The regional plant protection service treats small, wet and terraced plots where a tractor can't go. Its crews now walk the rows with knapsack sprayers, in the drift of their own spray. The service will tender for a battery-electric multirotor drone that carries and sprays liquid crop treatments, for its district stations.

Two people take it to the plot on a pickup, set it up by hand and fill it at the field's edge. It flies in spray mist and is hosed down every evening. It must hold its heading beside wire trellises and steel greenhouses, where a magnetic compass misleads. If one motor stops with a full load, it must still come down under control. District workshops have hand tools only, and must be able to change a broken propeller or a bent arm. The stations keep their present chargers and field generators, which set the voltage and the power below.

| Need | Target or limit |
|---|---|
| Quantity | 120 a year |
| Spray carried | 10 litres (10 kg) |
| Mass with batteries, nothing filled in | 14.2 kg at most |
| Loaded flight | 0.17 h (10 min) |
| Battery voltage | 44.4 V nominal |
| Power in loaded hover | 3,500 W at most |
| Spray rate | 3 l/min at least |
| Pressure that the liquid lines must bear | 5 bar |
| Treated width | 3 m at least |
| Width ready to fly | 2.5 m at most |
| Packed for the road | 1.2 m wide, 1.5 m long, 0.8 m high at most |
| Hard landing, full load | 3 g without lasting damage |
| Price, without charger and transmitter | 9,000 euros |

# The design

**Loads that size everything**

The parts chosen below add up to about 16.9 kg, so I use 26.9 kg at take-off, or 264 N.

- Flight: 100 N upward at one motor, which covers its 91 N peak thrust.
- Landing at 3 g: 26.9 x 9.81 x 3 / 4 = 198 N on each leg.
- Liquid: 5 bar.

**Lifting 27 kg and surviving a dead motor**

1. *Six rotors.* Four are simpler, but three survivors can't hold the aircraft level. Eight cost two more arms, motors and controllers. With six, the opposite motor is throttled back and the other four carry 264 / 4 = 66 N each, under their 91 N peak.

2. *Propellers of 640 mm at 700 mm from the centre.* Neighbours are also 700 mm apart, which leaves 60 mm between tips.

3. *Direct drive.* Hover takes 44 N and about 1.2 N m a rotor at 3,900 rpm. The motor gives 1.6 N m lasting and 2.5 N m at its peak, so it needs no reducer. Two 6901 bearings carry the shaft. The lower one takes the thrust, and a wave spring preloads both.

4. *Blades that swing on sleeves.* They fold for the road, and spin straightens them. A blade pulls 2.1 kN at full speed (0.04 kg x 0.15 m x 586² per s²). Its eye sees a mean of 2,100 / ((18.8 - 10) x 10) = 24 MPa. The hole's edge sees several times that, so the life of damp PA6-GF30 there must be worked out and spin-tested before release. Hub bar and top strap hold both ends of each pivot.

**Getting two metres of rotors onto a pickup**

5. *Arms fold down, with the pivot 20 mm under the tube's axis.* Thrust then presses the end faces together. With the pivot on top, thrust would open the joint, and a lock 40 mm away would carry up to 100 x 0.375 / 0.04 = 940 N. Here the lock only keeps the arm up on the ground, in a landing or with its motor stopped.

6. *Fold at 325 mm from the centre.* The hanging pods clear the ground by about 30 mm. A fold 35 mm further in would set them on it.

7. *A friction brake in each fold.* Two disc springs press with 1.2 kN, which gives about 1,200 x 0.2 x 4.8 mm x 2 faces = 2.3 N m. A level arm needs about 3 N m, so it is let down by hand; the brake slows it and keeps it folded.

**A frame that the price allows**

8. *Aluminium plates and tubes.* Carbon is lighter, but six arms' tubes weigh 0.7 kg in aluminium and would save only 0.3 kg in carbon of the same size. The price aim decides for 7075 in the hub plates and arm tubes.

9. *Arm tubes of 25 mm.* At the outer hub clamp the moment is 100 x 0.484 = 48 N m. The 1.5 mm wall, less its 3 mm locating hole, sees about 90 MPa, and the hole's edge up to three times that; 7075-T6 yields at about 500. Beyond the fold a 1.2 mm wall is enough: 100 x 0.33 = 33 N m gives 65 MPa.

10. *Two 2.5 mm hub plates, 38 mm apart.* Each arm sits in two clamps 36 mm apart. The outer one passes on 100 x 520 / 36 = 1.4 kN, and keys in plate slots locate both. Plates of 1.5 mm would save 0.55 kg, but by estimate they begin to yield at a 42 N push on a motor bell, less than a rotor's thrust in a loaded hover. Strength in bending grows with the square of the thickness, so 2.5 mm bears about 42 x (2.5 / 1.5)² = 117 N, over the 100 N load case.

11. *Two bent leg hoops, 18 x 1.5 mm.* The tank hangs directly under them, so on landing its weight reaches the legs without bending the hub plate. At the inner bolt hole, at most 198 N x 124 mm gives about 127 MPa; 6061-T6 yields at about 240.

**Spreading 10 litres over 3 metres**

12. *A cross boom.* Nozzles under the motors would reach only 700 mm to each side. The boom puts six at 431, 772 and 1,113 mm. The wings fold forward, so the wind of flight presses them open against their stops.

13. *Six 0.6 l/min fan tips at 3 bar.* That is 3.6 l/min and 18 W of liquid power. The pump's motor gives 0.15 N m at 3,000 rpm, or 47 W.

14. *A bowl-shaped HDPE tank on the centre line.* The balance stays central as it empties, and the drain is at the lowest point.

**Heading and power**

15. *Two satellite antennas 330 mm apart.* They give heading without the compass. Their masts lift them 80 mm clear of the batteries.

16. *Two 22.2 V, 16 Ah packs in series.* They hold 44.4 x 16 = 710 Wh. A 200 A fuse joins them, and pulling either plug opens the circuit.

17. *Leads inside the arms.* Two power leads and a signal lead pass plastic liners at the fold, with 40 mm of slack coiled in the outer tube. Hoses loop from nozzle to nozzle, and the two feed hoses bend as the wings fold.

**Making, at 120 aircraft a year**

- Hub plates, lid, pod covers: laser-cut sheet. Strips, tray and deck: routed phenolic laminate; round reliefs let the strips' shoulders seat.
- Clamps, fold halves, tees, saddles, boom joints: milled 6061. One saddle serves 16 places, one tee eight and one small clamp four, which serves the price. Propeller hubs and straps: milled 7075.
- Motor bases, bells, shafts, sleeves, posts, mast feet, lock screws and the tank's HDPE neck and cap: turned.
- Pods: gravity die cast A356, with 2 degrees of draft, then machined on the motor's seat and bore.
- Blades and nozzle hangers: moulded PA6-GF30. The blades' edges are crowned for draft.
- Tank: rotomoulded, 3 mm wall, with rounded flutes under its hanging shelves. The filler neck is welded in.
- Hoops: bent at 45 mm radius. Other tubes: sawn, and drilled where screws enter them.
- Bought: stators, magnet rings, controllers, bearings, packs, pump, valves, tips, fittings and avionics.

**Assembly**

1. Centre tube, boom roots, braces, hoops and skids; then radar and pump.
2. Lower plate with board and flight controller, bolted to the hoops; tank slid in and screwed up from below.
3. Each motor, pod and arm on the bench; leads threaded and plugged in before the pod closes.
4. Arms, strips, upper plate, masts.
5. Boom wings and hoses; lid, tray and packs; propellers last.

**Service**

A propeller comes off whole by two M4 screws. A bent arm is changed whole, from hub to pod, once the pod's plugs are pulled and the arm's hub clamps and set screws are loosened. To pack, the boom folds before the two side arms, which come down over it.

**Check against the brief**

- Spray carried: met on level ground, about 10.4 litres. On a slope the filler must not face downhill: at 5 degrees, trapped air would then leave room for only about 9.5 litres.
- Mass: missed, about 16.9 kg against 14.2. Carbon arm tubes would save only 0.3 kg, so I must ask the service whether it accepts a heavier aircraft, and the release waits for its answer.
- Voltage: met, 44.4 V. The service must say whether its chargers take the two 22.2 V packs.
- Hover power: missed by estimate, about 3.6 kW with a full tank against 3.5. At the same thrust the power falls as the diameter grows, so it takes propellers of about 640 x 3.6 / 3.5 = 660 mm, which leave 40 mm between tips. Their blades, and the motors' load with them, must be worked out; the model still has the 640 mm propellers.
- Flight time: to be tested. 0.17 h at 3.6 kW uses about 86% of the packs.
- Spray rate: to be tested. The tips pass 3.6 l/min at 3 bar; the pump is rated for 5 l/min, but not at a stated pressure.
- 5 bar: to be tested on a complete line.
- Treated width: to be tested. The inner nozzles are 862 mm apart, so the middle depends on overlap.
- Width ready to fly: met, 2.27 m over the end plugs.
- Packed: met, about 1.03 x 1.3 x 0.69 m.
- 3 g landing: to be tested by dropping; the hoops pass by calculation if all four legs touch at once. If one skid takes it all, twice 127 MPa is over the 240: the hoops then need a 2 mm wall, for about 210, which isn't in the model yet.
- Dead motor: to be tested. Thrust is enough for a short descent, at about 1.8 N m a motor against 1.6 lasting, but heading control may be lost. The flight controller is set to keep it level then, and to let it turn as it sinks. The release waits until a test on a tether with a full load proves this; if it fails, the aircraft needs eight rotors, and its hover power, mass and packed size must be worked out again, since eight on this circle would need smaller propellers.
- Heading beside steel: to be tested.
- Spray mist and daily hosing: not shown. The speed controllers are potted and foam seals the hatch, but the hub's seams are open, so its board and avionics need a coating or sealed cases before a hosing test.
- Repair with hand tools: to be tested. To refit an outer arm alone, its brake's disc springs must be squeezed with 1.2 kN in a gap that has no room for a clamp, so spare arms are supplied whole, with the brake already in the fold. An inner arm slides out once its hub clamps and set screws are loosened.
- Price: not costed; the parts must be priced for 120 a year before the tender. Aluminium in place of carbon and the repeated clamps serve it.

Weak spots:

- The hub plates come first. By estimate they begin to yield at a 117 N push on a motor bell, only 17% over the 100 N load case, so they must be tested with the 100 N before flight.
- All six motors at their peak ask for 245 A, and the packs give 240, so the flight controller must cap short peaks too, not only the lasting current.
- The nozzle tips stand only 48 mm above the ground, where stubble can strike them. The packed height leaves about 0.1 m for longer legs, which must be worked out.
- The leads' way into the pod has no liner and needs checking for chafe.

design.py (build123d, millimetres) builds the pieces and their assembly, and ends with product, the parts list, where each made piece names the folder of its shop programs. Its other words: bodies: what moves as one, the first standing still; joins: how the copies of a body hold; joints: a tree, each at 0 in the pose drawn; stops: copies that meet at the end of a range; cables: drawn only; order: each copy with the way it comes from, and how far; show: about six seconds of the product at work; slings: cloth or cord fast to two bodies; carries: the load of its use; yearly: how many are made in a year; spec: the ratings, loads, sizes and flows of such a product; drives: what moves each axis; tools: tool points with their payload; balances: it walks, flies, swims or balances. Part 1 of 4:

FILE: design.py
"""Six-rotor crop sprayer with a 10 litre tank and a six-nozzle boom."""

import functools
import itertools
import math

from build123d import *


UP = (Align.CENTER, Align.CENTER, Align.MIN)
DOWN = (Align.CENTER, Align.CENTER, Align.MAX)
SIDES = (1, -1)
CLEAR = {3: 3.4, 4: 4.5, 5: 5.5, 6: 6.6}  # clearance holes of metric screws
PITCH = {3: 0.5, 4: 0.7, 5: 0.8, 6: 1}
LEAD_IN = 0.5
BOND, TUBE_BOND = 0.1, 0.3  # play on the diameter of a bonded seat, for a machined piece and for raw tube
SNUG = 0.04  # how much larger a plug or bush is than its seat

# Layout
ARMS = 6
ARM_STEP = 360 / ARMS
ARM_Z, FOLD_R, ROTOR_R = 478, 325, 700
ARM_D, ARM_START = 25, 172
INNER_WALL, OUTER_WALL = 1.5, 1.2
ROTOR_ANGLES = (0, 25, 130, 55, 62, 0)

# Hub
PLATE_T, HUB_GAP, PLATE_APOTHEM, PLATE_CORNER = 2.5, 38, 173, 5
LOBE_R, LOBE_W = 223, 50
HUB_FLOOR, HUB_ROOF = ARM_Z - HUB_GAP / 2, ARM_Z + HUB_GAP / 2
HUB_BOTTOM, HUB_TOP = HUB_FLOOR - PLATE_T, HUB_ROOF + PLATE_T
HATCH_APOTHEM, LID_APOTHEM, LID_T, LID_SCREW_R, LID_EAR = 74.5, 80, 0.8, 93, 7  # the hatch's corners lie over the arm plugs
LID_FOAM, STANDOFF_D, STANDOFF_L = 3.5, 4.2, 5
LID_Z = HUB_ROOF + STANDOFF_L
STRIP_AT, STRIP_L, STRIP_T, TAB_AT, TAB_L, TAB_PLAY = 167, 145, 2, 40, 18, 0.2
LAMP_LENS, LAMP_CASE, LAMP_DEEP, LAMP_RISE = 24, 28, 10, 3
SLIT = 1.5  # of every clamp
ARM_CLAMP_R, ARM_CLAMP_T, ARM_CLAMP_W, ARM_CLAMP_BOLT = (180, 216), 8, 39, 16
KEY_W, KEY_H, KEY_BLEND = 18, 1.4, 6.5  # keys of an arm clamp, in slots of both plates
SET_SCREW_L, SET_SCREW_TIP, CLOCK_HOLE = 6, 1, 3  # an M4 cone point in a hole of the tube clocks it
SET_SCREW_Z = ARM_D / 2 - (CLOCK_HOLE - SET_SCREW_TIP) / 2 + SET_SCREW_L
POST_D, POST_THREAD = 6, 10
POSTS = [(x, s * 84.5) for x in (-80, 0, 80) for s in SIDES]
GROMMET_HOLE, GROMMET_BORE, GROMMET_RIM, GROMMET_BEAD, GROMMET_LIP = 16, 12, 3, 1.2, 2
GROMMETS = [(s * 152, -42) for s in SIDES]
LEAD_HOLE, LEAD_BORE, KEY_HOLE = 6, 3.5, 6

# Tray and packs
TRAY_L, TRAY_W, TRAY_T, TRAY_RISE = 196, 180, 2.5, 18.5
TRAY_Z = HUB_TOP + TRAY_RISE
TRAY_SLOT, TRAY_SLOT_STEP, TRAY_SLOT_GRID = (34, 7), (46, 16), (4, 8)
PACK_L, PACK_W, PACK_H, PACK_NOSE, PACK_X, PACK_Y = 170, 76, 62, 12, 10, 39
PACK_Z = TRAY_Z + TRAY_T
STRAP_X, STRAP_W, STRAP_T = 52, 20, 1.5
SOCKET_X, SOCKET_Y, SOCKET_SCREW_STEP = -130, 60, 30
SOCKET_W, SOCKET_T, SOCKET_POLES = 36, 17, 18  # anti-spark panel socket with 10 mm contacts
SOCKET_FLANGE, SOCKET_UP, SOCKET_DOWN, PLUG_H = 3, 20, 16, 26
FUSE_W, FUSE_L, FUSE_LID = 20, 50, 7  # holder of a MIDI fuse
MAIN_D, TERMINAL_Z = 7.5, HUB_ROOF - 9.5  # 6 AWG leads
SENSOR_SIZE, SENSOR_AT = (12, 24, 20), (-100, SOCKET_Y + SOCKET_POLES / 2)  # current sensor

# Boards and avionics
BOARD_APOTHEM, BOARD_END, BOARD_T, BOARD_RISE, DECK_RISE = 68, 71, 1.6, 4, 12
BOARD_Z = HUB_FLOOR + BOARD_RISE
BOARD_TOP = BOARD_Z + BOARD_T
BOARD_HOLES = [(sx * 55, sy * 32) for sx in SIDES for sy in SIDES]
MAIN_PAD_Y, MAIN_PAD_HOLE, HEADER_Y = 47, 6, 63
XT60_W, XT60_H, XT60_L, XT60_POLES, XT60_PINS, XT60_HOLE, XT60_PLUG = 15.5, 8.2, 17, 7.2, 15.35, 2.7, 16  # XT60 board socket
DECK_L, DECK_W, DECK_T, PAD_T = 122, 76, 2, 2
DECK_Z = BOARD_TOP + DECK_RISE
PILOT_SIZE = (64, 44, 16)  # flight controller
PILOT_Z = DECK_Z + DECK_T + PAD_T
MODULE_SIZE, MODULE_R, MODULE_ANGLE = (40, 48, 14), 114, 30
CASE_CORNER, CASE_PORT_STEP, CASE_PORT_DROP, CASE_PORT_DEPTH = 4, 11, 5, 2
RECEIVER_SIZE, RECEIVER_AT, RECEIVER_HOLE = (42, 24, 14), (5, -152), (38, -152)
MAST_X, MAST_D, MAST_L, MAST_WALL = 165, 10, 143, 1
MAST_FOOT = dict(flange=22, lip=4, neck=15, high=24, floor=10, rod=MAST_D, screw=5)
COMPASS_Y, COMPASS_ROD_D, COMPASS_ROD_L = 125, 6, 133
COMPASS_FOOT = dict(flange=14, lip=2, neck=10, high=20, floor=8, rod=COMPASS_ROD_D, screw=3)
ANTENNA_Z = HUB_TOP + MAST_L + 2 * MAST_FOOT["floor"]
COMPASS_Z = HUB_TOP + COMPASS_ROD_L + 2 * COMPASS_FOOT["floor"]
ANTENNA_D, DOME_D, ANTENNA_H, ANTENNA_RIM, COAX_AT = 76, 62, 26, 6, 15
PUCK_D, PUCK_BASE, PUCK_CAP = 54, 8, 6
COAX_HOLES = [(s * (MAST_X - COAX_AT), 14) for s in SIDES]
COMPASS_HOLE = (12, COMPASS_Y)
WHIP_AT, WHIP_L, HANGING_AT, HANGING_L, AERIAL_STUD, AERIAL_EAR = (198, -15), 108, (-43, -177), 168, 8, 9

# Arm fold
SLEEVE_D, SLEEVE_L, FLANGE_T = 32, 45, 9
HEEL_T, HEEL_W = 13, 22  # the fork's flange is thicker behind the pivot
WIRE_WAY, SOCKET_FLOOR = 17, 11.5
LINER_BORE, LINER_L, LINER_FLANGE, LINER_LIP = 15, 12, 23, 1  # flanged plain bush
TUBE_START = SOCKET_FLOOR + LINER_LIP
COIL_START, COIL_R, COIL_PITCH, COIL_TURNS = 380, (7.5, 9.8), 68, 3  # of the power leads and the signal lead in the outer arm
BUNG_BORE, BUNG_L, BUNG_GRIP = 9, 6, 0.6
CROSS_BOLT_X, CROSS_BOLT_L, CROSS_HOLE = 26, 4, 3.1  # the bolts end in the tube's wall
KNUCKLE_W, KNUCKLE_R, FLANGE_H, LOCK_Z, PIVOT_D, PIVOT_L = 31, 6, 53, 20, 6, 30
PIVOT_Z = -LOCK_Z
NOTCH_DEEP, NOTCH_Z, NOTCH_R = 6.8, 11.4, 2.5
PIVOT_SLOT, BUSH_D, BUSH_L = 17, 8, 12
BRAKE_WASHER, SPRING_SEAT, PIVOT_WASHER = (13, 6.1, 1), (12, 6.1, 1.2), (12, 6.4, 1.6)  # outside, bore, thickness
DISC_D, DISC_BORE, DISC_T, DISC_CONE = 12.5, 6.2, 0.7, 0.1  # DIN 2093 A; the cone is 0.3 high when free
PIVOT_TONGUE = (2 * DISC_T + DISC_CONE + SPRING_SEAT[2] + BRAKE_WASHER[2] - PIVOT_SLOT / 2, PIVOT_SLOT / 2 - BRAKE_WASHER[2])  # from side to side
LOCK_CHEEK, FAR_CHEEK, SIDE_PLAY = 18, 4.5, 0.2  # the tongue's play is all on the lock screw's side
LOCK_TONGUE = (LOCK_CHEEK + SIDE_PLAY - KNUCKLE_W / 2, KNUCKLE_W / 2 - FAR_CHEEK)
LOCK_HEAD_D, LOCK_HEAD_L, LOCK_GAP, LOCK_KEY = 11, 7, 0.5, 4
LOCK_RING, LOCK_CORD, LOCK_GROOVE = 4.5, 1.5, 2  # O-ring
LOCK_BORE, LOCK_WAIST_D, LOCK_COLLAR, LOCK_HOLE, LOCK_PLAY, LOCK_TIP = 7, 4.6, 1.2, 4.5, 0.2, 3.7
LOCK_TURNS = 4  # they free the arm, and bring the screw's collar against the keeper pin
KEEPER_D, KEEPER_L, KEEPER_DEEP, KEEPER_OFF = 2, 10, 2, 3.4
LOCK_WAIST = LOCK_GAP + KEEPER_DEEP + KEEPER_D / 2 + LOCK_TURNS * PITCH[6]  # from under the head, as the next two
LOCK_RELIEF = LOCK_WAIST + LOCK_COLLAR + LOCK_GROOVE
LOCK_THREAD = LOCK_GAP + LOCK_CHEEK + SIDE_PLAY
LOCK_BORE_L = LOCK_RELIEF - LOCK_GAP + 0.3
LOCK_MOUTH, LOCK_RAMP, LOCK_RAMP_R = 7.8, 20, 2  # the O-ring's lead-in to ISO 3601-2: diameter, angle, radius of its edges
LOCK_MOUTH_L = KEEPER_DEEP + KEEPER_D / 2
LOCK_RAMP_END = LOCK_MOUTH_L + (LOCK_MOUTH - LOCK_BORE) / 2 / math.tan(math.radians(LOCK_RAMP))
FOLD_ANGLE = 92.5

# Motor pod, about the motor's axis, level with the arm's axis
POD_D, POD_H, POD_WALL, POD_ROOF, POD_DRAFT = 94, 19, 2.6, 3, 2
POD_TUBE_END, POD_END, POD_SLEEVE_D = -68, -112, 31
POD_NECK = [(-64, 15.5, 15.5, 15.5), (-58, 16.2, 15.2, 11.5), (-50, 18, 15, 5.5), (-40, 20.5, 15, 2)]  # x, half width, height above and below
POD_CORE_D, POD_WAY, POD_WAY_Z, POD_WAY_START, POD_WAY_END = 21.2, (6.5, 3.8), 6.4, -50, -42
POD_LUG_X, POD_LUG_SIZE, POD_LUG_DROP, POD_SCREW_Z, POD_SEAT_Y = (-79, -93), (11.5, 17.5), 24.5, -19, 7.5
POD_BOSS_X, POD_BOSS_D, POD_BOSS_H = -100, 10, 18  # for the set screw
SLIT_SAW_D, SLIT_END = 50, (-86, -33.5)
COVER_T, COVER_SCREW_R, COVER_BOSS_D, COVER_THREAD = 1, 41.5, 9, 8
PHASE_AT, PHASE_D, POWER_D, LOOP_R = (10, 30.5), 3.5, 4, 12
LED_Z, LED_X, LED_HOLE = 8, 42.3, 5.1
ESC_SIZE, ESC_PLATE, ESC_TOP, ESC_SCREW_X = (62, 42), 4.5, 6, 24
ESC_BAR, ESC_PORT_Z = (8, 6), 9  # its row of sockets
ESC_PHASE_Y, ESC_POWER_Y, ESC_SIGNAL_Y, ESC_LAMP_Y = (11, 5.5, 0), (-5.5, -17), -11.3, 17
BULLET_D, BULLET_PIN, BULLET_LEAF, ESC_PLUG_L, ESC_PLUG_IN, SIGNAL_PLUG = 5, 3.5, 0.4, 12, 6, (5.6, 4.5)  # each passes the bung and the pod's way
ESC_PORT_X = ESC_SIZE[0] / 2 - ESC_BAR[0]

# Motor, from the top of the pod
MOTOR_SCREW_R, BASE_D, BASE_T, PILOT_D, PILOT_H = 17.5, 44, 7.5, 28, 1.5
TOWER_D, TOWER_H, TOWER_WEB = 28, 20, 21
SHAFT_D, BEARING_D, BEARING_W, BEARING_PLAY = 12, 24, 6, 0.02  # 6901; the outer rings slide in
BEARING_SPRING = (23.6, 19.6, 0.3, 1.2)  # outside, bore, sheet, working height
UPPER_SEAT = TOWER_H - BEARING_W - BEARING_SPRING[3]
CLIP_GROOVE, CLIP_SLOT, CLIP_T, SHAFT_TAIL = 11.5, 1.1, 1, 2.3  # DIN 471
STATOR_D, STACK, TEETH, YOKE_D, COIL_RISE = 84, 12, 36, 58, 2.5
AIR_GAP, MAGNETS, MAGNET_T, MAGNET_W, RING_D, RING_H = 0.5, 42, 2.5, 5.2, 93, 13
RING_Z = BASE_T + (STACK - RING_H) / 2
BELL_D, BELL_LOW, BELL_TOP, BELL_WEB, BELL_EDGE = 96, 2, 27, 2.5, 1.5
BELL_BAND_Z, BELL_SEAM = 21, (1, 0.4)
BELL_SEAT_D, BELL_SEAT_Z, BELL_HUB_Z, BELL_NOSE_D, BELL_LEDGE_D = 34, 28, 21, 15.5, 90
WINDOWS, WINDOW_R, SPOKE_W, WINDOW_CORNER = 6, (21, 42), 8, 3.5
SHAFT_PRESS, SHAFT_HEAD_D, SHAFT_POST_D, SHAFT_BORE, SHAFT_BORE_Z = 0.04, 15, 6, 9, 30
JOURNAL_D = SHAFT_D + 0.01  # k5

# Propeller
PROP_R, BLADE_PIVOT, HUB_SCREW_X = 320, 35.5, 13
PROP_HUB_T, PROP_HUB_D, PROP_END_D, PROP_STRAP_T, PROP_STRAP_W = 5, 26, 16, 3, 15
STRAP_HOLE, STRAP_WAY = 6.1, 8  # for the blade screws, and the way for the hub screws
ROOT_D, ROOT_T, ROOT_HOLE, ROOT_PLAY = 18.8, 10, 10, 0.2
GATE_PAD = 7  # a flat at the back of the eye for the gate, so that the melt joins on the eye's unloaded side
BLADE_FLANGE, BLADE_WASHER, BLADE_SPRING = (16, 1.6), (16, 10.2, 1), (16, 10.2, 0.2, 0.8)
BLADE_SLEEVE_L = BLADE_FLANGE[1] + ROOT_T + BLADE_WASHER[2] + BLADE_SPRING[3]
BLADE_Z = BELL_SEAT_Z + PROP_HUB_T + BLADE_FLANGE[1] + ROOT_T / 2
PROP_STRAP_Z = BELL_SEAT_Z + PROP_HUB_T + BLADE_SLEEVE_L
BLADE_EDGE, BLADE_FOLD = 0.8, (96, 154)  # it folds back and forward
SHANK_EDGE, SHANK_END, EDGE_CROWN = 6, 72, 0.1  # the edges thicken toward the eye, and are crowned for draft
BLADE = [  # radius, leading edge, trailing edge, height of the leading edge, angle, thickness
    (BLADE_PIVOT, 9.2, -9.2, 0, 0, 6),
    (44, 9.3, -9.7, 0.3, 1.2, 6),
    (52, 10, -11.5, 1.3, 5, 5.6),
    (66, 12, -18, 3.6, 14, 5),
    (84, 16, -31, 5.4, 20, 4.5),
    (105, 18, -37, 6.4, 19.5, 4.4),
    (135, 18, -35, 6.6, 15, 4),
    (170, 16.5, -31, 6.9, 12, 3.6),
    (210, 14.5, -26.5, 7.8, 9.5, 3.1),
    (250, 12, -21.5, 9.1, 8, 2.5),
    (285, 9, -17, 10.4, 7, 2),
    (308, 4.5, -13.5, 11.4, 6.5, 1.6),
    (PROP_R, -3, -10.5, 11.5, 6.5, 1.2),
]

# Landing gear
GEAR_D, PLUG_GRIP = 18, 0.6
GEAR_WALL, SKID_WALL = 1.5, 1  # of the hoops, and of skids, braces and centre tube
HOOP_Y, LEG_SPLAY, HOOP_BEND = 120, 6.5, 45
SKID_X, SKID_L, FOAM_D, FOAM_L = 201, 460, 32, 90
SKID_Z = FOAM_D / 2
SADDLE_X, SADDLE_H, SADDLE_T, SADDLE_W, SADDLE_GAP = 106, 15, 10, 22, 4
HOOP_Z = HUB_BOTTOM - SADDLE_H
GEAR_CLAMP_H, GEAR_CLAMP_T, GEAR_CLAMP_W, GEAR_CLAMP_BOLT = 15, 8, 32, 12
TEE_D, TEE_FLATS, TEE_L, TEE_FLOOR, TEE_BOLTS = 25, 23, 36, 16, (12.5, 27)

# Tank, from its top face
TANK_Z, TANK_WALL, TANK_PARTING = 408, 3, -14
TANK_PROFILE = [(123, 0), (133, -4.5), (136.8, TANK_PARTING), (136.7, -26), (135, -60), (129, -100), (114, -136), (87, -170), (58, -191), (24, -204)]  # half width, height
TANK_STRETCH, TANK_FULLNESS = 1.24, (3.2, 2.3)  # depth over width, and squareness at top and bottom
HANGER_X, SHELF_T, FLUTE_W, FLUTE_BACK, FLUTE_DRAFT, FLUTE_BLEND, TANK_BOLT_HOLE = 77, 19, 34, 106, 1.5, 6, 8
SPACER_D, POST_FLANGE = 8, (13, 1.5)
TANK_SLEEVE_D, TANK_WASHER = 6.5, (12, 4.3, 1)  # ISO 7093
FILLER_AT, FILLER_TILT, FILLER_IN, FILLER_H = (0, 159, -14), 45, 11, 52  # the neck leans out from under the hub
FILLER_D, FILLER_PITCH, FILLER_THREAD, FILLER_HOLE, FILLER_BORE, FILLER_LIP = 50, 2, 14, 46, 40, (44, 47)
CAP_D, CAP_H, CAP_TOP, CAP_THREAD, CAP_VENT = 60, 18, 2.5, 12, 4
GASKET_BORE, GASKET_T, GASKET_SQUEEZE = 40, 2, 0.35
CAP_Z = FILLER_H + GASKET_T - GASKET_SQUEEZE + CAP_TOP - CAP_H
DRAIN_D, DRAIN_Z, DRAIN_HOLE = 24, -214, 20
SEAL_L, SEAL_FLANGE, SEAL_SQUEEZE, OUTLET_SPIGOT = 10, 2, 0.25, 16
OUTLET_DROP, OUTLET_REACH = 14, 24

# Boom
BOOM_Z, BOOM_PIVOT, BOOM_D, BOOM_WALL = 140, 222, 16, 1
LAP_W, LAP_PLAY, ROOT_L, ROOT_SOCKET = 24, 0.2, 64, 17
KNUCKLE_L, SPIGOT_L, SPIGOT_BORE, BOOM_BOLT_HOLE = 24, 28, 9, 6.1
BOOM_FOLD, LAP_RELIEF = 72, (16, 0.3)  # a folded wing stops short of the folded rotors; the laps grip at their rims
BOOM_WASHER_D, BOOM_WASHER_TAIL, BOOM_WASHER_T = 20, 9, 1.5
LEVER_NUT_Z = LAP_W / 2 + BOOM_WASHER_T
LEVER_NUT_D, LEVER_NUT_H, LEVER_PIN_Z, LEVER_L, LEVER_T, LEVER_W = 14, 20.5, 16.5, 33, 7.6, 10
NOZZLE_FIRST, NOZZLE_STEP = 431, 341
NOZZLES = [s * (NOZZLE_FIRST + k * NOZZLE_STEP) for s in SIDES for k in range(3)]
HANGER_D, HANGER_W, HANGER_EAR, HANGER_SCREW_Z, HANGER_DRAFT = 24, 16, (11, 19), 14.8, 1
STEM_D, STEM_END, STEM_ROOF, STEM_THREAD, STEM_BOSS = 16, -39, -12, 10, (18, 7)
PORT_Z, PORT_X, PORT_D, PORT_THREAD, FINE_PITCH = -24, 16, 15, 8, 1
FITTING_THREAD, TAP_DEPTH = 9, 11  # threads cut in the hanger itself
FITTING_D, FITTING_L, FITTING_COLLAR, HOSE_IN, TEE_PUSH = 12, 24, 12, 14, 10
VALVE_L, VALVE_KNOB_D, VALVE_SLANT, TIP_D, TIP_L, TIP_SEAM_Z = 28, 26, 30, 24, 25, 15
HOSE_D, HOSE_BORE, SUCTION_D, SUCTION_BORE = 8, 5, 12, 8
RADAR_CLAMP_X, RADAR_X, RADAR_SIZE = (-152, -94), -107, (102, 64, 13)
PUMP_CLAMP_X, PUMP_D, PUMP_X = (100, 150), 46, (27, 43, 92, 160)
PUMP_SEAMS, PUMP_SEAM, PUMP_SCREW_STEP = (69, 85, 146), 0.6, 35
PUMP_Z = BOOM_Z - GEAR_CLAMP_H - PUMP_D / 2
PUMP_PORT, PUMP_PORT_Y, METER_L = (58, -9), 38, 46
MANIFOLD_D, MANIFOLD_X, MANIFOLD_FOOT, MANIFOLD_BRANCH = 14, (82, 128), 2, (114, 28)
METER_X, METER_Y = MANIFOLD_BRANCH
MANIFOLD_Z = BOOM_Z + GEAR_CLAMP_H + MANIFOLD_FOOT + MANIFOLD_D / 2
TIE_Z, TIE_OUT, TIE_W, TIE_T = (305, 215), 10, 3.6, 1
PUMP_TIE_X, RADAR_TIE_X = 74, -64


def leg_x(z):
    return SKID_X - (z - SKID_Z) * math.tan(math.radians(LEG_SPLAY))


BRACE_X = leg_x(BOOM_Z)
ROOT_BOLTS = (BRACE_X - BOOM_PIVOT, ROOT_SOCKET / 2 - ROOT_L)
CENTRE_L = 2 * (BOOM_PIVOT - ROOT_L + ROOT_SOCKET)
BRACE_L = 2 * (HOOP_Y - TEE_FLOOR)
WING_L = NOZZLES[2] + HANGER_W / 2 - BOOM_PIVOT - KNUCKLE_L
INNER_ARM_L = FOLD_R - TUBE_START - ARM_START
OUTER_ARM_L = ROTOR_R + POD_TUBE_END - FOLD_R - TUBE_START
TANK_POST_L = HOOP_Z - SADDLE_H - TANK_Z


def turned(*points):
    """The half section of a round piece, from (diameter, z) corners."""
    with BuildSketch(Plane.XZ) as section:
        Polygon(*[(d / 2, z) for d, z in points], align=None)
    return section.sketch


def fair(points, start, end):
    """A smooth curve through the points, which leaves and arrives in the given directions."""
    points = [Vector(p) for p in points]
    run = [0, *itertools.accumulate((b - a).length for a, b in zip(points, points[1:]))]
    return Edge.make_spline(points, [Vector(start).normalized(), Vector(end).normalized()], parameters=run, scale=False)


def polar(r, angle, across=0):
    a = math.radians(angle)
    return r * math.cos(a) - across * math.sin(a), r * math.sin(a) + across * math.cos(a)


# ---------------------------------------------------------------- hub

ARM_BOLTS = [polar(r, k * ARM_STEP, s * ARM_CLAMP_BOLT) for k in range(ARMS) for r in ARM_CLAMP_R for s in SIDES]
HOOP_BOLTS = [(sx * SADDLE_X, sy * HOOP_Y) for sy in SIDES for sx in SIDES]
TANK_BOLTS = [(sx * HANGER_X, sy * HOOP_Y) for sy in SIDES for sx in SIDES]
SOCKET_SCREWS = [(SOCKET_X + s * SOCKET_SCREW_STEP / 2, y) for y in (SOCKET_Y, -SOCKET_Y, 0) for s in SIDES]
LID_SCREWS = [polar(LID_SCREW_R, k * ARM_STEP) for k in range(ARMS)]


def board_outline():
    with BuildSketch() as outline:
        RegularPolygon(BOARD_APOTHEM, ARMS, major_radius=False, rotation=ARM_STEP / 2)
        Rectangle(3 * BOARD_APOTHEM, 2 * BOARD_END, mode=Mode.INTERSECT)
    return outline.sketch


def hatch_outline():
    """The board lifts out through it when it is turned by half a side."""
    with BuildSketch() as outline:
        RegularPolygon(HATCH_APOTHEM, ARMS, major_radius=False)
        fillet(outline.vertices(), PLATE_CORNER)
    return outline.sketch


def plate_outline(*ears):
    with BuildSketch() as outline:
        RegularPolygon(PLATE_APOTHEM, ARMS, major_radius=False)
        with PolarLocations(LOBE_R / 2, ARMS):
            Rectangle(LOBE_R, LOBE_W)
        for ear in ears:
            with Locations(ear):
                Circle(AERIAL_EAR)
        fillet(outline.edges().filter_by(GeomType.LINE).vertices(), PLATE_CORNER)
        with PolarLocations(STRIP_AT, ARMS, ARM_STEP / 2):
            with Locations((0, TAB_AT), (0, -TAB_AT)):
                SlotCenterToCenter(TAB_L + TAB_PLAY, STRIP_T + TAB_PLAY, rotation=90, mode=Mode.SUBTRACT)
        for r in ARM_CLAMP_R:
            with PolarLocations(r, ARMS):
                RectangleRounded(ARM_CLAMP_T + TAB_PLAY, KEY_W + 2, 1, mode=Mode.SUBTRACT)
        with Locations(*ARM_BOLTS, *POSTS):
            Circle(CLEAR[3] / 2, mode=Mode.SUBTRACT)
    return outline.sketch


def make_lower_plate():
    with BuildPart() as plate:
        extrude(plate_outline(HANGING_AT), PLATE_T)
        with Locations(*BOARD_HOLES):
            Hole(CLEAR[3] / 2)
        with Locations(*HOOP_BOLTS, *TANK_BOLTS):
            Hole(CLEAR[4] / 2)
        with Locations(*GROMMETS):
            Hole(GROMMET_HOLE / 2)
        with Locations(HANGING_AT):
            Hole(CLEAR[6] / 2)
        with Locations(RECEIVER_HOLE):
            Hole(LEAD_HOLE / 2)
    return plate.part


def make_upper_plate():
    with BuildPart() as plate:
        extrude(plate_outline(), PLATE_T)
        with BuildSketch() as openings:
            add(hatch_outline())
            with Locations((SOCKET_X, SOCKET_Y), (SOCKET_X, -SOCKET_Y)):
                RectangleRounded(SOCKET_T + 2 * TAB_PLAY, SOCKET_W + 2 * TAB_PLAY, 2.2)
            with Locations((SOCKET_X, 0)):
                RectangleRounded(FUSE_W + 2 * TAB_PLAY, FUSE_L + 2 * TAB_PLAY, 2.2)
        extrude(amount=PLATE_T, mode=Mode.SUBTRACT)
        with Locations(*HOOP_BOLTS):
            Hole(KEY_HOLE / 2)  # a key reaches the hoops' bolts
        with Locations(*LID_SCREWS):
            Hole(STANDOFF_D / 2)
        with Locations(*SOCKET_SCREWS, (0, COMPASS_Y)):
            Hole(CLEAR[3] / 2)
        with Locations((MAST_X, 0), (-MAST_X, 0)):
            Hole(CLEAR[5] / 2)
        with Locations(WHIP_AT):
            Hole(CLEAR[6] / 2)
        with Locations(*COAX_HOLES, COMPASS_HOLE):
            Hole(LEAD_HOLE / 2)
    return plate.part


def lid_outline(hole):
    with BuildSketch() as outline:
        RegularPolygon(LID_APOTHEM, ARMS, major_radius=False)
        with Locations(*LID_SCREWS):
            Circle(LID_EAR)
        fillet([v for v in outline.vertices() if Vector(v).length < LID_SCREW_R], PLATE_CORNER)
        with Locations(*LID_SCREWS):
            Circle(hole / 2, mode=Mode.SUBTRACT)
    return outline.sketch


def make_hatch_lid():
    """It keeps spray and wash water off the board and the flight controller."""
    with BuildPart() as lid:
        extrude(lid_outline(CLEAR[3]), LID_T)
    return lid.part


def make_hatch_gasket():
    """Closed-cell foam; the standoffs set its squeeze."""
    with BuildPart() as gasket:
        extrude(lid_outline(STANDOFF_D + 0.8), LID_FOAM)
        extrude(hatch_outline(), LID_FOAM, mode=Mode.SUBTRACT)
    return gasket.part


def strip_outline():
    with BuildSketch() as outline:
        Rectangle(STRIP_L, HUB_GAP)
        with Locations((TAB_AT, 0), (-TAB_AT, 0)):
            Rectangle(TAB_L, HUB_GAP + 2 * PLATE_T)
        with Locations(*[(x * TAB_AT + s * (TAB_L / 2 + 1.3), y * HUB_GAP / 2) for x in SIDES for s in SIDES for y in SIDES]):
            Circle(1.3, mode=Mode.SUBTRACT)  # reliefs let the shoulders seat
    return outline.sketch


def make_side_strip():
    with BuildPart() as strip:
        extrude(strip_outline(), STRIP_T)
    return strip.part


def make_front_strip():
    with BuildPart() as strip:
        extrude(strip_outline(), STRIP_T)
        with BuildSketch():
            with Locations((0, LAMP_RISE)):
                RectangleRounded(LAMP_LENS + 2 * TAB_PLAY, LAMP_LENS + 2 * TAB_PLAY, 2.2)
        extrude(amount=STRIP_T, mode=Mode.SUBTRACT)
    return strip.part


def tube_clamp(bore, wide, high, thick, bolt, keyed=False):
    """A block round a tube that lies along x; the bolt on the +y side draws its slit shut."""
    with BuildPart() as clamp:
        with BuildSketch(Plane.YZ):
            RectangleRounded(wide, high, 0.5)
            if keyed:
                Rectangle(KEY_W, high + 2 * KEY_H)
                with GridLocations(KEY_W, high + 2 * KEY_BLEND, 2, 2):
                    Circle(KEY_BLEND, mode=Mode.SUBTRACT)
        extrude(amount=thick / 2, both=True)
        with Locations(Plane.YZ.offset(thick / 2)):
            CounterSinkHole(bore / 2, bore / 2 + LEAD_IN, thick, 90)
        Box(thick, wide, SLIT, align=(Align.CENTER, Align.MIN, Align.CENTER), mode=Mode.SUBTRACT)
        with Locations((0, bolt), (0, -bolt)):
            Hole(CLEAR[3] / 2)
    return clamp.part


def make_arm_clamp():
    with BuildPart() as clamp:
        add(tube_clamp(ARM_D, ARM_CLAMP_W, HUB_GAP, ARM_CLAMP_T, ARM_CLAMP_BOLT, keyed=True))
        Cylinder(4 / 2, HUB_GAP, align=UP, mode=Mode.SUBTRACT)  # M4, for the set screw
    return clamp.part


def make_gear_clamp():
    return tube_clamp(GEAR_D, GEAR_CLAMP_W, 2 * GEAR_CLAMP_H, GEAR_CLAMP_T, GEAR_CLAMP_BOLT)


def make_hoop_saddle():
    """It sits on a tube that lies along x."""
    with BuildPart() as saddle:
        with BuildSketch(Plane.YZ):
            with Locations((0, SADDLE_GAP / 2)):
                Rectangle(SADDLE_W, SADDLE_H - SADDLE_GAP / 2, align=(Align.CENTER, Align.MIN))
            Circle(GEAR_D / 2, mode=Mode.SUBTRACT)
        extrude(amount=SADDLE_T / 2, both=True)
        with Locations((0, 0, SADDLE_H)):
            Hole(CLEAR[4] / 2)
    return saddle.part


def sleeve(outside, bore, length):
    with BuildPart() as ring:
        with BuildSketch():
            Circle(outside / 2)
            Circle(bore / 2, mode=Mode.SUBTRACT)
        extrude(amount=length)
    return ring.part


def make_hub_post():
    with BuildPart() as post:
        Cylinder(POST_D / 2, HUB_GAP, align=UP)
        with Locations((0, 0, 0), (0, 0, HUB_GAP)):
            Cylinder(3 / 2, 2 * (POST_THREAD + 2), mode=Mode.SUBTRACT)  # M3
    return post.part


def make_tray_spacer():
    return sleeve(SPACER_D, CLEAR[3], TRAY_RISE)


def make_battery_tray():
    with BuildPart() as tray:
        with BuildSketch():
            RectangleRounded(TRAY_L, TRAY_W, PLATE_CORNER)
            with GridLocations(*TRAY_SLOT_STEP, *TRAY_SLOT_GRID):
                SlotOverall(*TRAY_SLOT, mode=Mode.SUBTRACT)
            with GridLocations(2 * STRAP_X, 2 * (PACK_Y + PACK_W / 2) + STRAP_T, 2, 2):
                SlotCenterToCenter(STRAP_W + 1, 2 * STRAP_T + 1, mode=Mode.SUBTRACT)
            with Locations(*POSTS):
                Circle(CLEAR[3] / 2, mode=Mode.SUBTRACT)
        extrude(amount=TRAY_T)
    return tray.part


def make_deck():
    with BuildPart() as deck:
        with BuildSketch():
            RectangleRounded(DECK_L, DECK_W, PLATE_CORNER)
            with Locations(*BOARD_HOLES):
                Circle(CLEAR[3] / 2, mode=Mode.SUBTRACT)
        extrude(amount=DECK_T)
    return deck.part


def make_damping_pad():
    with BuildPart() as pad:
        with BuildSketch():
            RectangleRounded(*PILOT_SIZE[:2], CASE_CORNER)
        extrude(amount=PAD_T)
    return pad.part


def make_power_board():
    with BuildPart() as board:
        with BuildSketch():
            add(board_outline())
            with Locations(*BOARD_HOLES):
                Circle(3.2 / 2, mode=Mode.SUBTRACT)
            with Locations((0, MAIN_PAD_Y), (0, -MAIN_PAD_Y)):
                Circle(MAIN_PAD_HOLE / 2, mode=Mode.SUBTRACT)
            with Locations(*[polar(BOARD_APOTHEM - XT60_PINS, k * ARM_STEP, s * XT60_POLES / 2) for k in range(ARMS) for s in SIDES]):
                Circle(XT60_HOLE / 2, mode=Mode.SUBTRACT)
        extrude(amount=BOARD_T)
    return board.part


def mast_foot(flange, lip, neck, high, floor, rod, screw):
    with BuildPart() as foot:
        revolve(turned((screw, 0), (flange, 0), (flange, lip), (neck, lip + (flange - neck) / 2), (neck, high - LEAD_IN), (neck - 2 * LEAD_IN, high),
                       (rod + TUBE_BOND, high), (rod + TUBE_BOND, floor), (screw, floor)), Axis.Z)
    return foot.part


def make_mast_foot():
    return mast_foot(**MAST_FOOT)


def make_compass_foot():
    return mast_foot(**COMPASS_FOOT)


def tube(d, wall, length, holes=()):
    """A sawn tube along z, with bolt holes across it along y."""
    with BuildPart() as piece:
        add(sleeve(d, d - 2 * wall, length))
        for z in holes:
            with Locations(Pos(0, 0, z) * Rot(90, 0, 0)):
                Cylinder(CLEAR[3] / 2, 2 * d, mode=Mode.SUBTRACT)
    return piece.part


def make_mast():
    return tube(MAST_D, MAST_WALL, MAST_L)


def make_compass_rod():
    with BuildPart() as rod:
        Cylinder(COMPASS_ROD_D / 2, COMPASS_ROD_L, align=UP)
    return rod.part


# ---------------------------------------------------------------- arms
ARM_CROSS_Z = CROSS_BOLT_X - TUBE_START
INNER_CLOCKS = [FOLD_R - TUBE_START - r for r in ARM_CLAMP_R]
OUTER_CLOCKS = [ROTOR_R + POD_BOSS_X - FOLD_R - TUBE_START]


def arm_tube(wall, length, clocks):
    """From the fold along z. One jig drills the cross hole and, square to it on the arm's top, the holes for the set screws."""
    with BuildPart() as arm:
        add(sleeve(ARM_D, ARM_D - 2 * wall, length))
        with Locations(Pos(0, 0, ARM_CROSS_Z) * Rot(90, 0, 0)):
            Cylinder(CROSS_HOLE / 2, 2 * ARM_D, mode=Mode.SUBTRACT)
        with Locations(*[Plane((-ARM_D / 2, 0, z), z_dir=(-1, 0, 0)) for z in clocks]):
            Hole(CLOCK_HOLE / 2, ARM_D / 2)
    return arm.part


def make_inner_arm():
    return arm_tube(INNER_WALL, INNER_ARM_L, INNER_CLOCKS)


def make_outer_arm():
    return arm_tube(OUTER_WALL, OUTER_ARM_L, OUTER_CLOCKS)


def make_lead_bung():
    """It grips the leads where they leave the outer arm for the pod."""
    return sleeve(ARM_D - 2 * OUTER_WALL + BUNG_GRIP, BUNG_BORE, BUNG_L)


def fold_socket(notches, pivot_hole):
    """One side of an arm fold: the stop face at x = 0, the tube toward +x, knuckles below for the pivot and above for the lock.
    notches: the room for the other side's knuckles, each as 1 (above) or -1 (below) and its two sides."""
    with BuildPart() as socket:
        with BuildSketch(Plane.YZ):
            Circle(SLEEVE_D / 2)
            Rectangle(KNUCKLE_W, 2 * SLEEVE_D, mode=Mode.INTERSECT)
        extrude(amount=SLEEVE_L)
        Box(FLANGE_T, KNUCKLE_W, FLANGE_H, align=(Align.MIN, Align.CENTER, Align.CENTER))
        with Locations(*[Pos(0, 0, z) * Rot(90, 0, 0) for z in (PIVOT_Z, LOCK_Z)]):
            Cylinder(KNUCKLE_R, KNUCKLE_W)
        with BuildSketch(Plane.YZ):
            for s, start, end in notches:
                with Locations(((start + end) / 2, s * (NOTCH_Z + SLEEVE_D / 2))):
                    RectangleRounded(end - start, SLEEVE_D, NOTCH_R)
        extrude(amount=NOTCH_DEEP, both=True, mode=Mode.SUBTRACT)
        with Locations(Plane.YZ.offset(SLEEVE_L)):
            CounterSinkHole((ARM_D + TUBE_BOND) / 2, (ARM_D + TUBE_BOND) / 2 + LEAD_IN, SLEEVE_L - SOCKET_FLOOR, 90)
            Hole(WIRE_WAY / 2)
        for x, z, d in ((0, PIVOT_Z, pivot_hole), (CROSS_BOLT_X, 0, 3)):  # M3 in both walls, for the cross bolts
            with Locations(Pos(x, 0, z) * Rot(90, 0, 0)):
                Cylinder(d / 2, 2 * SLEEVE_D, mode=Mode.SUBTRACT)
    return socket.part


FORK_NOTCHES = [(1, -LOCK_TONGUE[1], SIDE_PLAY - LOCK_TONGUE[0]), (-1, -PIVOT_SLOT / 2, PIVOT_SLOT / 2)]
TONGUE_NOTCHES = [notch for s, (near, far) in zip(SIDES, (LOCK_TONGUE, PIVOT_TONGUE)) for notch in ((s, -KNUCKLE_W, near), (s, far, KNUCKLE_W))]
LOCK_SIDE = Plane((0, KNUCKLE_W / 2, LOCK_Z), z_dir=(0, 1, 0))
KEEPER_AT = (KNUCKLE_W / 2 - KEEPER_DEEP, LOCK_Z - KEEPER_OFF)


def make_fold_fork():
    """Its heel backs the floor of the pivot's notch, on which the folded arm stops.
    The lock's O-ring passes the mouth and the keeper pin's hole free; a rounded ramp behind them squeezes it into its bore."""
    flat = math.sqrt(SLEEVE_D ** 2 - KNUCKLE_W ** 2) / 2
    with BuildPart() as fork:
        add(fold_socket(FORK_NOTCHES, PIVOT_D))
        with BuildSketch(Plane.YZ.offset(FLANGE_T)):
            Polygon((-KNUCKLE_W / 2, -flat), (-HEEL_W / 2, -FLANGE_H / 2), (HEEL_W / 2, -FLANGE_H / 2), (KNUCKLE_W / 2, -flat), align=None)
            Circle(SLEEVE_D / 2, mode=Mode.SUBTRACT)
        extrude(amount=HEEL_T - FLANGE_T)
        with BuildSketch(Plane(LOCK_SIDE.origin)) as bore:
            Polygon((0, 0), (0, -LOCK_BORE_L), (LOCK_BORE / 2, -LOCK_BORE_L), (LOCK_BORE / 2, -LOCK_RAMP_END), (LOCK_MOUTH / 2, -LOCK_MOUTH_L), (LOCK_MOUTH / 2, 0), align=None)
            fillet([v for v in bore.vertices() if -LOCK_BORE_L < v.Y < 0], LOCK_RAMP_R)
        revolve(axis=Axis(LOCK_SIDE.origin, LOCK_SIDE.z_dir), mode=Mode.SUBTRACT)
        with Locations(LOCK_SIDE):
            Hole(6 / 2, LOCK_CHEEK + 1)  # M6
        with Locations(Plane((FLANGE_T, *KEEPER_AT), z_dir=(1, 0, 0))):
            Hole(KEEPER_D / 2, 2 * FLANGE_T)
    return fork.part


def make_fold_tongue():
    with BuildPart() as tongue:
        add(fold_socket(TONGUE_NOTCHES, BUSH_D))
        with Locations(LOCK_SIDE):
            Hole(LOCK_HOLE / 2, KNUCKLE_W)
    return tongue.part


def make_lock_screw():
    """Its M6 thread runs in the fork, its plain tip pins the tongue, and its cone clamps it to the far cheek; a key in its knurled head tightens it.
    The O-ring drags in the fork's bore over the whole travel, and the keeper pin in its waist holds it captive."""
    tip, cone, end, collar = LOCK_HOLE - LOCK_PLAY, LOCK_THREAD + LOCK_PLAY / 2, LOCK_THREAD + LOCK_TIP, LOCK_BORE - LOCK_PLAY / 2
    with BuildPart() as screw:
        revolve(turned((0, -end), (tip - 2 * LEAD_IN, -end), (tip, 2 * LEAD_IN - end), (tip, -cone), (6, (6 - tip) / 2 - cone), (6, -LOCK_RELIEF), (LOCK_WAIST_D, -LOCK_RELIEF),
                       (LOCK_WAIST_D, LOCK_GROOVE - LOCK_RELIEF), (collar, LOCK_GROOVE - LOCK_RELIEF), (collar, -LOCK_WAIST), (LOCK_WAIST_D, -LOCK_WAIST), (LOCK_WAIST_D, 0),
                       (LOCK_HEAD_D, 0), (LOCK_HEAD_D, LOCK_HEAD_L), (0, LOCK_HEAD_L)), Axis.Z)
        with BuildSketch(Plane.XY.offset(LOCK_HEAD_L)):
            RegularPolygon(LOCK_KEY / 2, 6, major_radius=False)
        extrude(amount=-LOCK_KEY, mode=Mode.SUBTRACT)
    return screw.part


def neck_section(x, half, above, below):
    with BuildSketch(Plane.YZ.offset(x)) as section:
        with BuildLine():
            for s, high in zip(SIDES, (above, below)):
                for side in SIDES:
                    Bezier((side * half, 0), (side * (half - 0.07 * high), s * high), (0, s * high), weights=[1, math.sqrt(0.5), 1])  # a quarter oval, with draft
        make_face()
    return section.sketch


COVER_SCREWS = [polar(COVER_SCREW_R, 45 + 90 * k) for k in range(4)]
MOTOR_SCREWS = [polar(MOTOR_SCREW_R, 45 + 90 * k) for k in range(4)]


def pod_core(length):
    """The way from the tube to the controller's room."""
    with BuildPart() as core:
        with BuildSketch(Plane.YZ.offset(POD_TUBE_END)):
            Circle(POD_CORE_D / 2)
        with BuildSketch(Plane.YZ.offset(POD_WAY_START)):
            with Locations((0, POD_WAY_Z)):
                Ellipse(*POD_WAY)
        with BuildSketch(Plane.YZ.offset(POD_WAY_END)):
            with Locations((0, POD_WAY_Z)):
                Ellipse(*(r - 0.2 for r in POD_WAY))
        loft(ruled=True)
        with BuildSketch(Plane.YZ.offset(POD_TUBE_END)):
            Circle(POD_CORE_D / 2)
        extrude(amount=-length, taper=-1.2)
    return core.part


def pod_casting(stock=0.0):
    """The pod before it is machined and cored for the tube, with stock on the motor's seat and the tube's end."""
    with BuildPart() as pod:
        with BuildSketch(Plane.YZ.offset(POD_END - stock)):
            Circle(POD_SLEEVE_D / 2)
        extrude(amount=POD_NECK[0][0] - POD_END + stock)
        loft([neck_section(x, half - 0.2, above - 0.2, below - 0.2) for x, half, above, below in [(POD_NECK[0][0] - 2, *POD_NECK[0][1:]), *POD_NECK[1:]]])
        with BuildSketch(Plane.XY.offset(-ARM_D / 3)):
            with Locations(*[(x, 0) for x in POD_LUG_X]):
                RectangleRounded(*POD_LUG_SIZE, 2.5)
        extrude(amount=ARM_D / 3 - POD_LUG_DROP, taper=POD_DRAFT)
        fillet(pod.edges().group_by(Axis.Z)[0], 1)
        with BuildSketch(Plane.XY.offset(POD_BOSS_H)):
            with Locations((POD_BOSS_X, 0)):
                Circle(POD_BOSS_D / 2)
        extrude(amount=ARM_D / 3 - POD_BOSS_H, taper=-2 * POD_DRAFT)
        with BuildSketch():
            Circle(POD_D / 2 + 0.3)
        extrude(amount=-POD_H, taper=-POD_DRAFT, mode=Mode.SUBTRACT)  # room for the cover
        with BuildSketch():
            Circle(POD_D / 2)
        extrude(amount=POD_H + stock, taper=POD_DRAFT)
        with BuildSketch() as room:
            Circle(POD_D / 2 - POD_WALL)
            with Locations(*COVER_SCREWS):
                Circle(COVER_BOSS_D / 2, mode=Mode.SUBTRACT)
            fillet(room.vertices(), POD_WALL)
        extrude(amount=POD_H - POD_ROOF, taper=POD_DRAFT, mode=Mode.SUBTRACT)
    return pod.part


def make_pod():
    with BuildPart() as pod:
        add(pod_casting())
        add(pod_core(1), mode=Mode.SUBTRACT)
        with Locations(Plane((POD_END, 0, 0), z_dir=(-1, 0, 0))):
            CounterSinkHole(ARM_D / 2, ARM_D / 2 + LEAD_IN, POD_TUBE_END - POD_END, 90)
        with BuildSketch(Plane.XZ):
            SlotCenterPoint((POD_END, SLIT_END[1]), SLIT_END, SLIT_SAW_D)
        extrude(amount=SLIT / 2, both=True, mode=Mode.SUBTRACT)
        with Locations(*[Plane((x, POD_SEAT_Y, POD_SCREW_Z), z_dir=(0, 1, 0)) for x in POD_LUG_X]):
            Cylinder(4, 3, align=UP, mode=Mode.SUBTRACT)
            Cylinder(CLEAR[4] / 2, POD_SEAT_Y, align=DOWN, mode=Mode.SUBTRACT)
            Cylinder(4 / 2, ARM_D, align=DOWN, mode=Mode.SUBTRACT)  # M4
        with Locations((POD_BOSS_X, 0, POD_BOSS_H)):
            Hole(4 / 2, POD_BOSS_H)  # M4, for the set screw
        with Locations((0, 0, POD_H)):
            Hole(PILOT_D / 2, 2 * POD_ROOF)
            with Locations(*MOTOR_SCREWS):
                Hole(CLEAR[4] / 2, 2 * POD_ROOF)
            with Locations(PHASE_AT):
                Hole(GROMMET_HOLE / 2, 2 * POD_ROOF)
        with Locations(*COVER_SCREWS):
            Cylinder(3 / 2, COVER_THREAD + 2, align=UP, mode=Mode.SUBTRACT)  # M3
        with Locations(Plane((POD_D / 2, 0, LED_Z), z_dir=(1, 0, 0))):
            Hole(LED_HOLE / 2, 2 * POD_WALL)
    return pod.part


def make_pod_cover():
    with BuildPart() as cover:
        with BuildSketch():
            Circle(POD_D / 2)
            with Locations(*COVER_SCREWS, (ESC_SCREW_X, 0), (-ESC_SCREW_X, 0)):
                Circle(CLEAR[3] / 2, mode=Mode.SUBTRACT)
        extrude(amount=COVER_T)
    return cover.part


# ---------------------------------------------------------------- motor and propeller
def make_motor_base():
    seat, bore = UPPER_SEAT, BEARING_D + BEARING_PLAY
    with BuildPart() as base:
        revolve(turned((BEARING_D + 0.6, -PILOT_H), (PILOT_D - BOND - 0.6, -PILOT_H), (PILOT_D - BOND, 0.3 - PILOT_H), (PILOT_D - BOND, 0), (BASE_D, 0), (BASE_D, BASE_T),
                       (TOWER_D - BOND / 2, BASE_T), (TOWER_D - BOND / 2, TOWER_H - LEAD_IN), (TOWER_D - BOND / 2 - 2 * LEAD_IN, TOWER_H),
                       (BEARING_D + 0.6, TOWER_H), (bore, TOWER_H - 0.3), (bore, seat), (TOWER_WEB, seat), (TOWER_WEB, BEARING_W), (bore, BEARING_W), (bore, 0.3 - PILOT_H)), Axis.Z)
        with Locations(*MOTOR_SCREWS):
            Hole(4 / 2)  # M4
    return base.part

def bell_windows():
    with BuildSketch() as windows:
        Circle(WINDOW_R[1])
        Circle(WINDOW_R[0], mode=Mode.SUBTRACT)
        with PolarLocations(BELL_D / 4, WINDOWS, 180 / WINDOWS):  # a window takes each blade's jam nut
            Rectangle(BELL_D / 2, SPOKE_W, mode=Mode.SUBTRACT)
        fillet(windows.vertices(), WINDOW_CORNER)
    return windows.sketch


HUB_SCREWS = [(s * HUB_SCREW_X, 0) for s in SIDES]


def make_motor_bell():
    """With its ring and shaft it is balanced to G6.3, by epoxy under its roof"""
    roof, ledge, (seam, deep) = BELL_TOP - BELL_WEB, RING_Z + RING_H, BELL_SEAM
    with BuildPart() as bell:
        revolve(turned((SHAFT_D, TOWER_H), (BELL_NOSE_D, TOWER_H), (BELL_NOSE_D, BELL_HUB_Z), (BELL_SEAT_D, BELL_HUB_Z), (BELL_SEAT_D, roof), (BELL_LEDGE_D, roof), (BELL_LEDGE_D, ledge),
                       (RING_D + BOND, ledge), (RING_D + BOND, BELL_LOW), (BELL_D, BELL_LOW), (BELL_D, BELL_BAND_Z - seam), (BELL_D - 2 * deep, BELL_BAND_Z - seam),
                       (BELL_D - 2 * deep, BELL_BAND_Z), (BELL_D, BELL_BAND_Z), (BELL_D, BELL_TOP - BELL_EDGE), (BELL_D - 2 * BELL_EDGE, BELL_TOP),
                       (BELL_SEAT_D + 2, BELL_TOP), (BELL_SEAT_D, BELL_SEAT_Z), (SHAFT_D, BELL_SEAT_Z)), Axis.Z)
        extrude(bell_windows().moved(Pos(0, 0, BELL_TOP)), -BELL_WEB, mode=Mode.SUBTRACT)
        with Locations(*HUB_SCREWS):
            Hole(4 / 2)  # M4
    return bell.part


def make_motor_shaft():
    head, top, seat = BELL_SEAT_Z + PROP_HUB_T, PROP_STRAP_Z + PROP_STRAP_T, SHAFT_D + SHAFT_PRESS
    with BuildPart() as shaft:
        revolve(turned((0, -SHAFT_TAIL), (SHAFT_D - 0.6, -SHAFT_TAIL), (JOURNAL_D, 0.3 - SHAFT_TAIL), (JOURNAL_D, -CLIP_SLOT), (CLIP_GROOVE, -CLIP_SLOT), (CLIP_GROOVE, 0), (JOURNAL_D, 0),
                       (JOURNAL_D, TOWER_H), (seat, TOWER_H + LEAD_IN), (seat, BELL_SEAT_Z), (SHAFT_HEAD_D - BOND, BELL_SEAT_Z), (SHAFT_HEAD_D - BOND, head - LEAD_IN), (SHAFT_HEAD_D - BOND - 2 * LEAD_IN, head),
                       (SHAFT_POST_D - BOND, head), (SHAFT_POST_D - BOND, top - LEAD_IN), (SHAFT_POST_D - BOND - 2 * LEAD_IN, top), (0, top)), Axis.Z)
        with Locations((0, 0, SHAFT_BORE_Z)):
            Cylinder(SHAFT_BORE / 2, SHAFT_BORE_Z + SHAFT_TAIL, align=DOWN, mode=Mode.SUBTRACT)
    return shaft.part


BLADE_PIVOTS = [(s * BLADE_PIVOT, 0) for s in SIDES]


def make_propeller_hub():
    with BuildPart() as hub:
        with BuildSketch():
            lean = 90 - math.degrees(math.asin((PROP_HUB_D - PROP_END_D) / 2 / BLADE_PIVOT))
            (x0, y0), (x1, y1) = polar(PROP_HUB_D / 2, lean), polar(PROP_END_D / 2, lean)
            Polygon((x0, y0), (-x0, y0), (-BLADE_PIVOT - x1, y1), (-BLADE_PIVOT - x1, -y1), (-x0, -y0), (x0, -y0), (BLADE_PIVOT + x1, -y1), (BLADE_PIVOT + x1, y1), align=None)
            Circle(PROP_HUB_D / 2)
            with Locations(*BLADE_PIVOTS):
                Circle(PROP_END_D / 2)
        extrude(amount=PROP_HUB_T)
        Hole(SHAFT_HEAD_D / 2)
        with Locations(*HUB_SCREWS):
            Hole(CLEAR[4] / 2)
        with Locations(*BLADE_PIVOTS):
            Hole(6 / 2)  # M6
    return hub.part


def make_propeller_strap():
    with BuildPart() as strap:
        with BuildSketch():
            SlotCenterToCenter(2 * BLADE_PIVOT, PROP_STRAP_W)
        extrude(amount=PROP_STRAP_T)
        Hole(SHAFT_POST_D / 2)
        with Locations(*BLADE_PIVOTS):
            Hole(STRAP_HOLE / 2)
        with Locations(*HUB_SCREWS):
            Hole(STRAP_WAY / 2)
    return strap.part


def make_blade_sleeve():
    """The blade swings on it. The screw clamps it between hub and strap, so that the screw isn't bent, and its length sets the spring's squeeze."""
    (flange, lip), d = BLADE_FLANGE, ROOT_HOLE - ROOT_PLAY
    with BuildPart() as pivot:
        revolve(turned((STRAP_HOLE, 0), (flange, 0), (flange, lip), (d, lip), (d, BLADE_SLEEVE_L - 0.3), (d - 0.6, BLADE_SLEEVE_L), (STRAP_HOLE, BLADE_SLEEVE_L)), Axis.Z)
    return pivot.part


def blade_rows(count=22):
    """The blade's sections, closer together toward the root and the tip."""
    curves = [Edge.make_spline([Vector(row[0], row[i]) for row in BLADE], parameters=[row[0] for row in BLADE]) for i in range(1, 6)]
    steps = [(1 - math.cos(math.pi * (0.12 + 0.76 * k / (count - 1)))) / 2 for k in range(count)]
    radii = [BLADE[0][0] + (PROP_R - BLADE[0][0]) * (s - steps[0]) / (steps[-1] - steps[0]) for s in steps]
    return [(r, *(curve.geom_adaptor().Value(r).Y() for curve in curves)) for r in radii]


def camber(row, u):
    """The blade's middle line, u from 0 at the leading edge to 1 at the trailing edge, and the thickness there."""
    r, lead, trail, high, angle, thick = row
    chord, slope = lead - trail, math.tan(math.radians(angle))
    fat = 2.6 * math.sqrt(u) * (1 - u)
    edge = BLADE_EDGE + (SHANK_EDGE - BLADE_EDGE) * max(0, (SHANK_END - r) / (SHANK_END - BLADE_PIVOT)) ** 2
    return Vector(r - BLADE_PIVOT, lead - u * chord, high - u * chord * slope + 0.4 * chord * slope * u * (1 - u)), edge + (thick - edge) * fat


def blade_section(row):
    (nose, edge), (tail, _) = camber(row, 0), camber(row, 1)
    spots = [(*camber(row, u), EDGE_CROWN * edge * (2 * u - 1)) for u in (0, 0.03, 0.1, 0.22, 0.4, 0.6, 0.8, 1)]
    upper, lower = ([point + Vector(0, inward, s * thick / 2) for point, thick, inward in spots] for s in SIDES)
    return Face(Wire([Edge.make_spline(points) for points in (upper, [upper[-1], tail, lower[-1]], lower[::-1], [lower[0], nose, upper[0]])]))


@functools.cache
def make_left_blade():
    """For a propeller that turns to the left, seen from above. Its shank runs into the solid eye at the eye's full width, and they bear 2.1 kN at full speed."""
    with BuildPart() as blade:
        loft([blade_section(row) for row in blade_rows()])
        with BuildSketch():
            Circle(ROOT_D / 2)
            Rectangle(ROOT_D / 2, GATE_PAD, align=(Align.MAX, Align.CENTER))
        extrude(amount=ROOT_T / 2, both=True, taper=1.5)
        Hole(ROOT_HOLE / 2)
    return blade.part


def make_right_blade():
    with BuildPart() as blade:
        add(make_left_blade().mirror(Plane.XZ))
    return blade.part


# ---------------------------------------------------------------- landing gear and tank
LEG_END_Z = SKID_Z + TEE_FLOOR * math.cos(math.radians(LEG_SPLAY))


def make_leg_hoop():
    with BuildPart() as hoop:
        with BuildLine(Plane.XZ) as path:
            FilletPolyline((leg_x(LEG_END_Z), LEG_END_Z), (leg_x(HOOP_Z), HOOP_Z), (-leg_x(HOOP_Z), HOOP_Z), (-leg_x(LEG_END_Z), LEG_END_Z), radius=HOOP_BEND)
        with BuildSketch(Plane(path.line @ 0, z_dir=path.line % 0)):
            Circle(GEAR_D / 2)
            Circle(GEAR_D / 2 - GEAR_WALL, mode=Mode.SUBTRACT)
        sweep()
        with Locations(*[(s * x, 0, HOOP_Z) for x in (HANGER_X, SADDLE_X) for s in SIDES]):
            Cylinder(CLEAR[4] / 2, 2 * GEAR_D, mode=Mode.SUBTRACT)
        with Locations(*[Pos(s * SKID_X, 0, SKID_Z) * Rot(0, -s * LEG_SPLAY, 0) * Pos(0, 0, TEE_BOLTS[1]) * Rot(0, 90, 0) for s in SIDES]):
            Cylinder(CLEAR[3] / 2, 2 * GEAR_D, mode=Mode.SUBTRACT)
    return hoop.part


def make_tee():
    """A ring along y and a socket along z, slit together; a bolt closes each."""
    with BuildPart() as tee:
        with BuildSketch(Plane.XZ):
            Circle(TEE_FLATS / 2)
            Rectangle(TEE_FLATS, TEE_FLOOR, align=(Align.CENTER, Align.MIN))
        extrude(amount=TEE_D / 2, both=True)
        with BuildSketch(Plane.XY.offset(TEE_FLOOR)):
            Circle(TEE_D / 2)
            Rectangle(TEE_FLATS, 2 * TEE_D, mode=Mode.INTERSECT)
        extrude(amount=TEE_L - TEE_FLOOR)
        with Locations((0, 0, TEE_L)):
            CounterSinkHole(GEAR_D / 2, GEAR_D / 2 + LEAD_IN, TEE_L - TEE_FLOOR, 90)
        with Locations(Rot(90, 0, 0)):
            Cylinder(GEAR_D / 2, TEE_D, mode=Mode.SUBTRACT)
        Box(SLIT, TEE_D, TEE_L, align=UP, mode=Mode.SUBTRACT)
        with Locations(*[Pos(0, 0, z) * Rot(0, 90, 0) for z in TEE_BOLTS]):
            Cylinder(CLEAR[3] / 2, TEE_D, mode=Mode.SUBTRACT)
    return tee.part


BRACE_HOLES = (TEE_BOLTS[1] - TEE_FLOOR, BRACE_L / 2, BRACE_L - TEE_BOLTS[1] + TEE_FLOOR)
CENTRE_HOLES = (ROOT_SOCKET / 2, CENTRE_L - ROOT_SOCKET / 2)


def make_brace():
    with BuildPart() as brace:
        add(tube(GEAR_D, SKID_WALL, BRACE_L, BRACE_HOLES[::2]))
        with Locations(Pos(0, 0, BRACE_HOLES[1]) * Rot(0, 0, LEG_SPLAY) * Rot(0, 90, 0)):
            Cylinder(CLEAR[3] / 2, 2 * GEAR_D, mode=Mode.SUBTRACT)
    return brace.part


def make_skid():
    return tube(GEAR_D, SKID_WALL, SKID_L)


def make_skid_sleeve():
    return sleeve(FOAM_D, GEAR_D, FOAM_L)


def tank_skin(inset):
    """The bowl, lofted through rounded-square sections from its top to its drain."""
    profile = fair(TANK_PROFILE, (1, -0.12), (-1, -0.3))
    sections = []
    for t in (0, 0.012, 0.026, 0.042, 0.06, 0.085, 0.12, *(k / 100 for k in range(17, 100, 7)), 1):
        way = profile % t
        half, z, _ = profile @ t + Vector(way.Y, -way.X) * inset
        n = TANK_FULLNESS[0] + (TANK_FULLNESS[1] - TANK_FULLNESS[0]) * t * t
        deep = (profile @ t).X * (TANK_STRETCH - 1) + half
        ring = [(c, s, (abs(c) ** n + abs(s) ** n) ** (-1 / n)) for c, s in (polar(1, a) for a in range(0, 360, 15))]
        sections.append(Face(Wire(Edge.make_spline([Vector(half * c * r, deep * s * r, z) for c, s, r in ring], periodic=True, parameters=list(range(25))))))
    with BuildPart() as skin:
        loft(sections)
    return skin.part
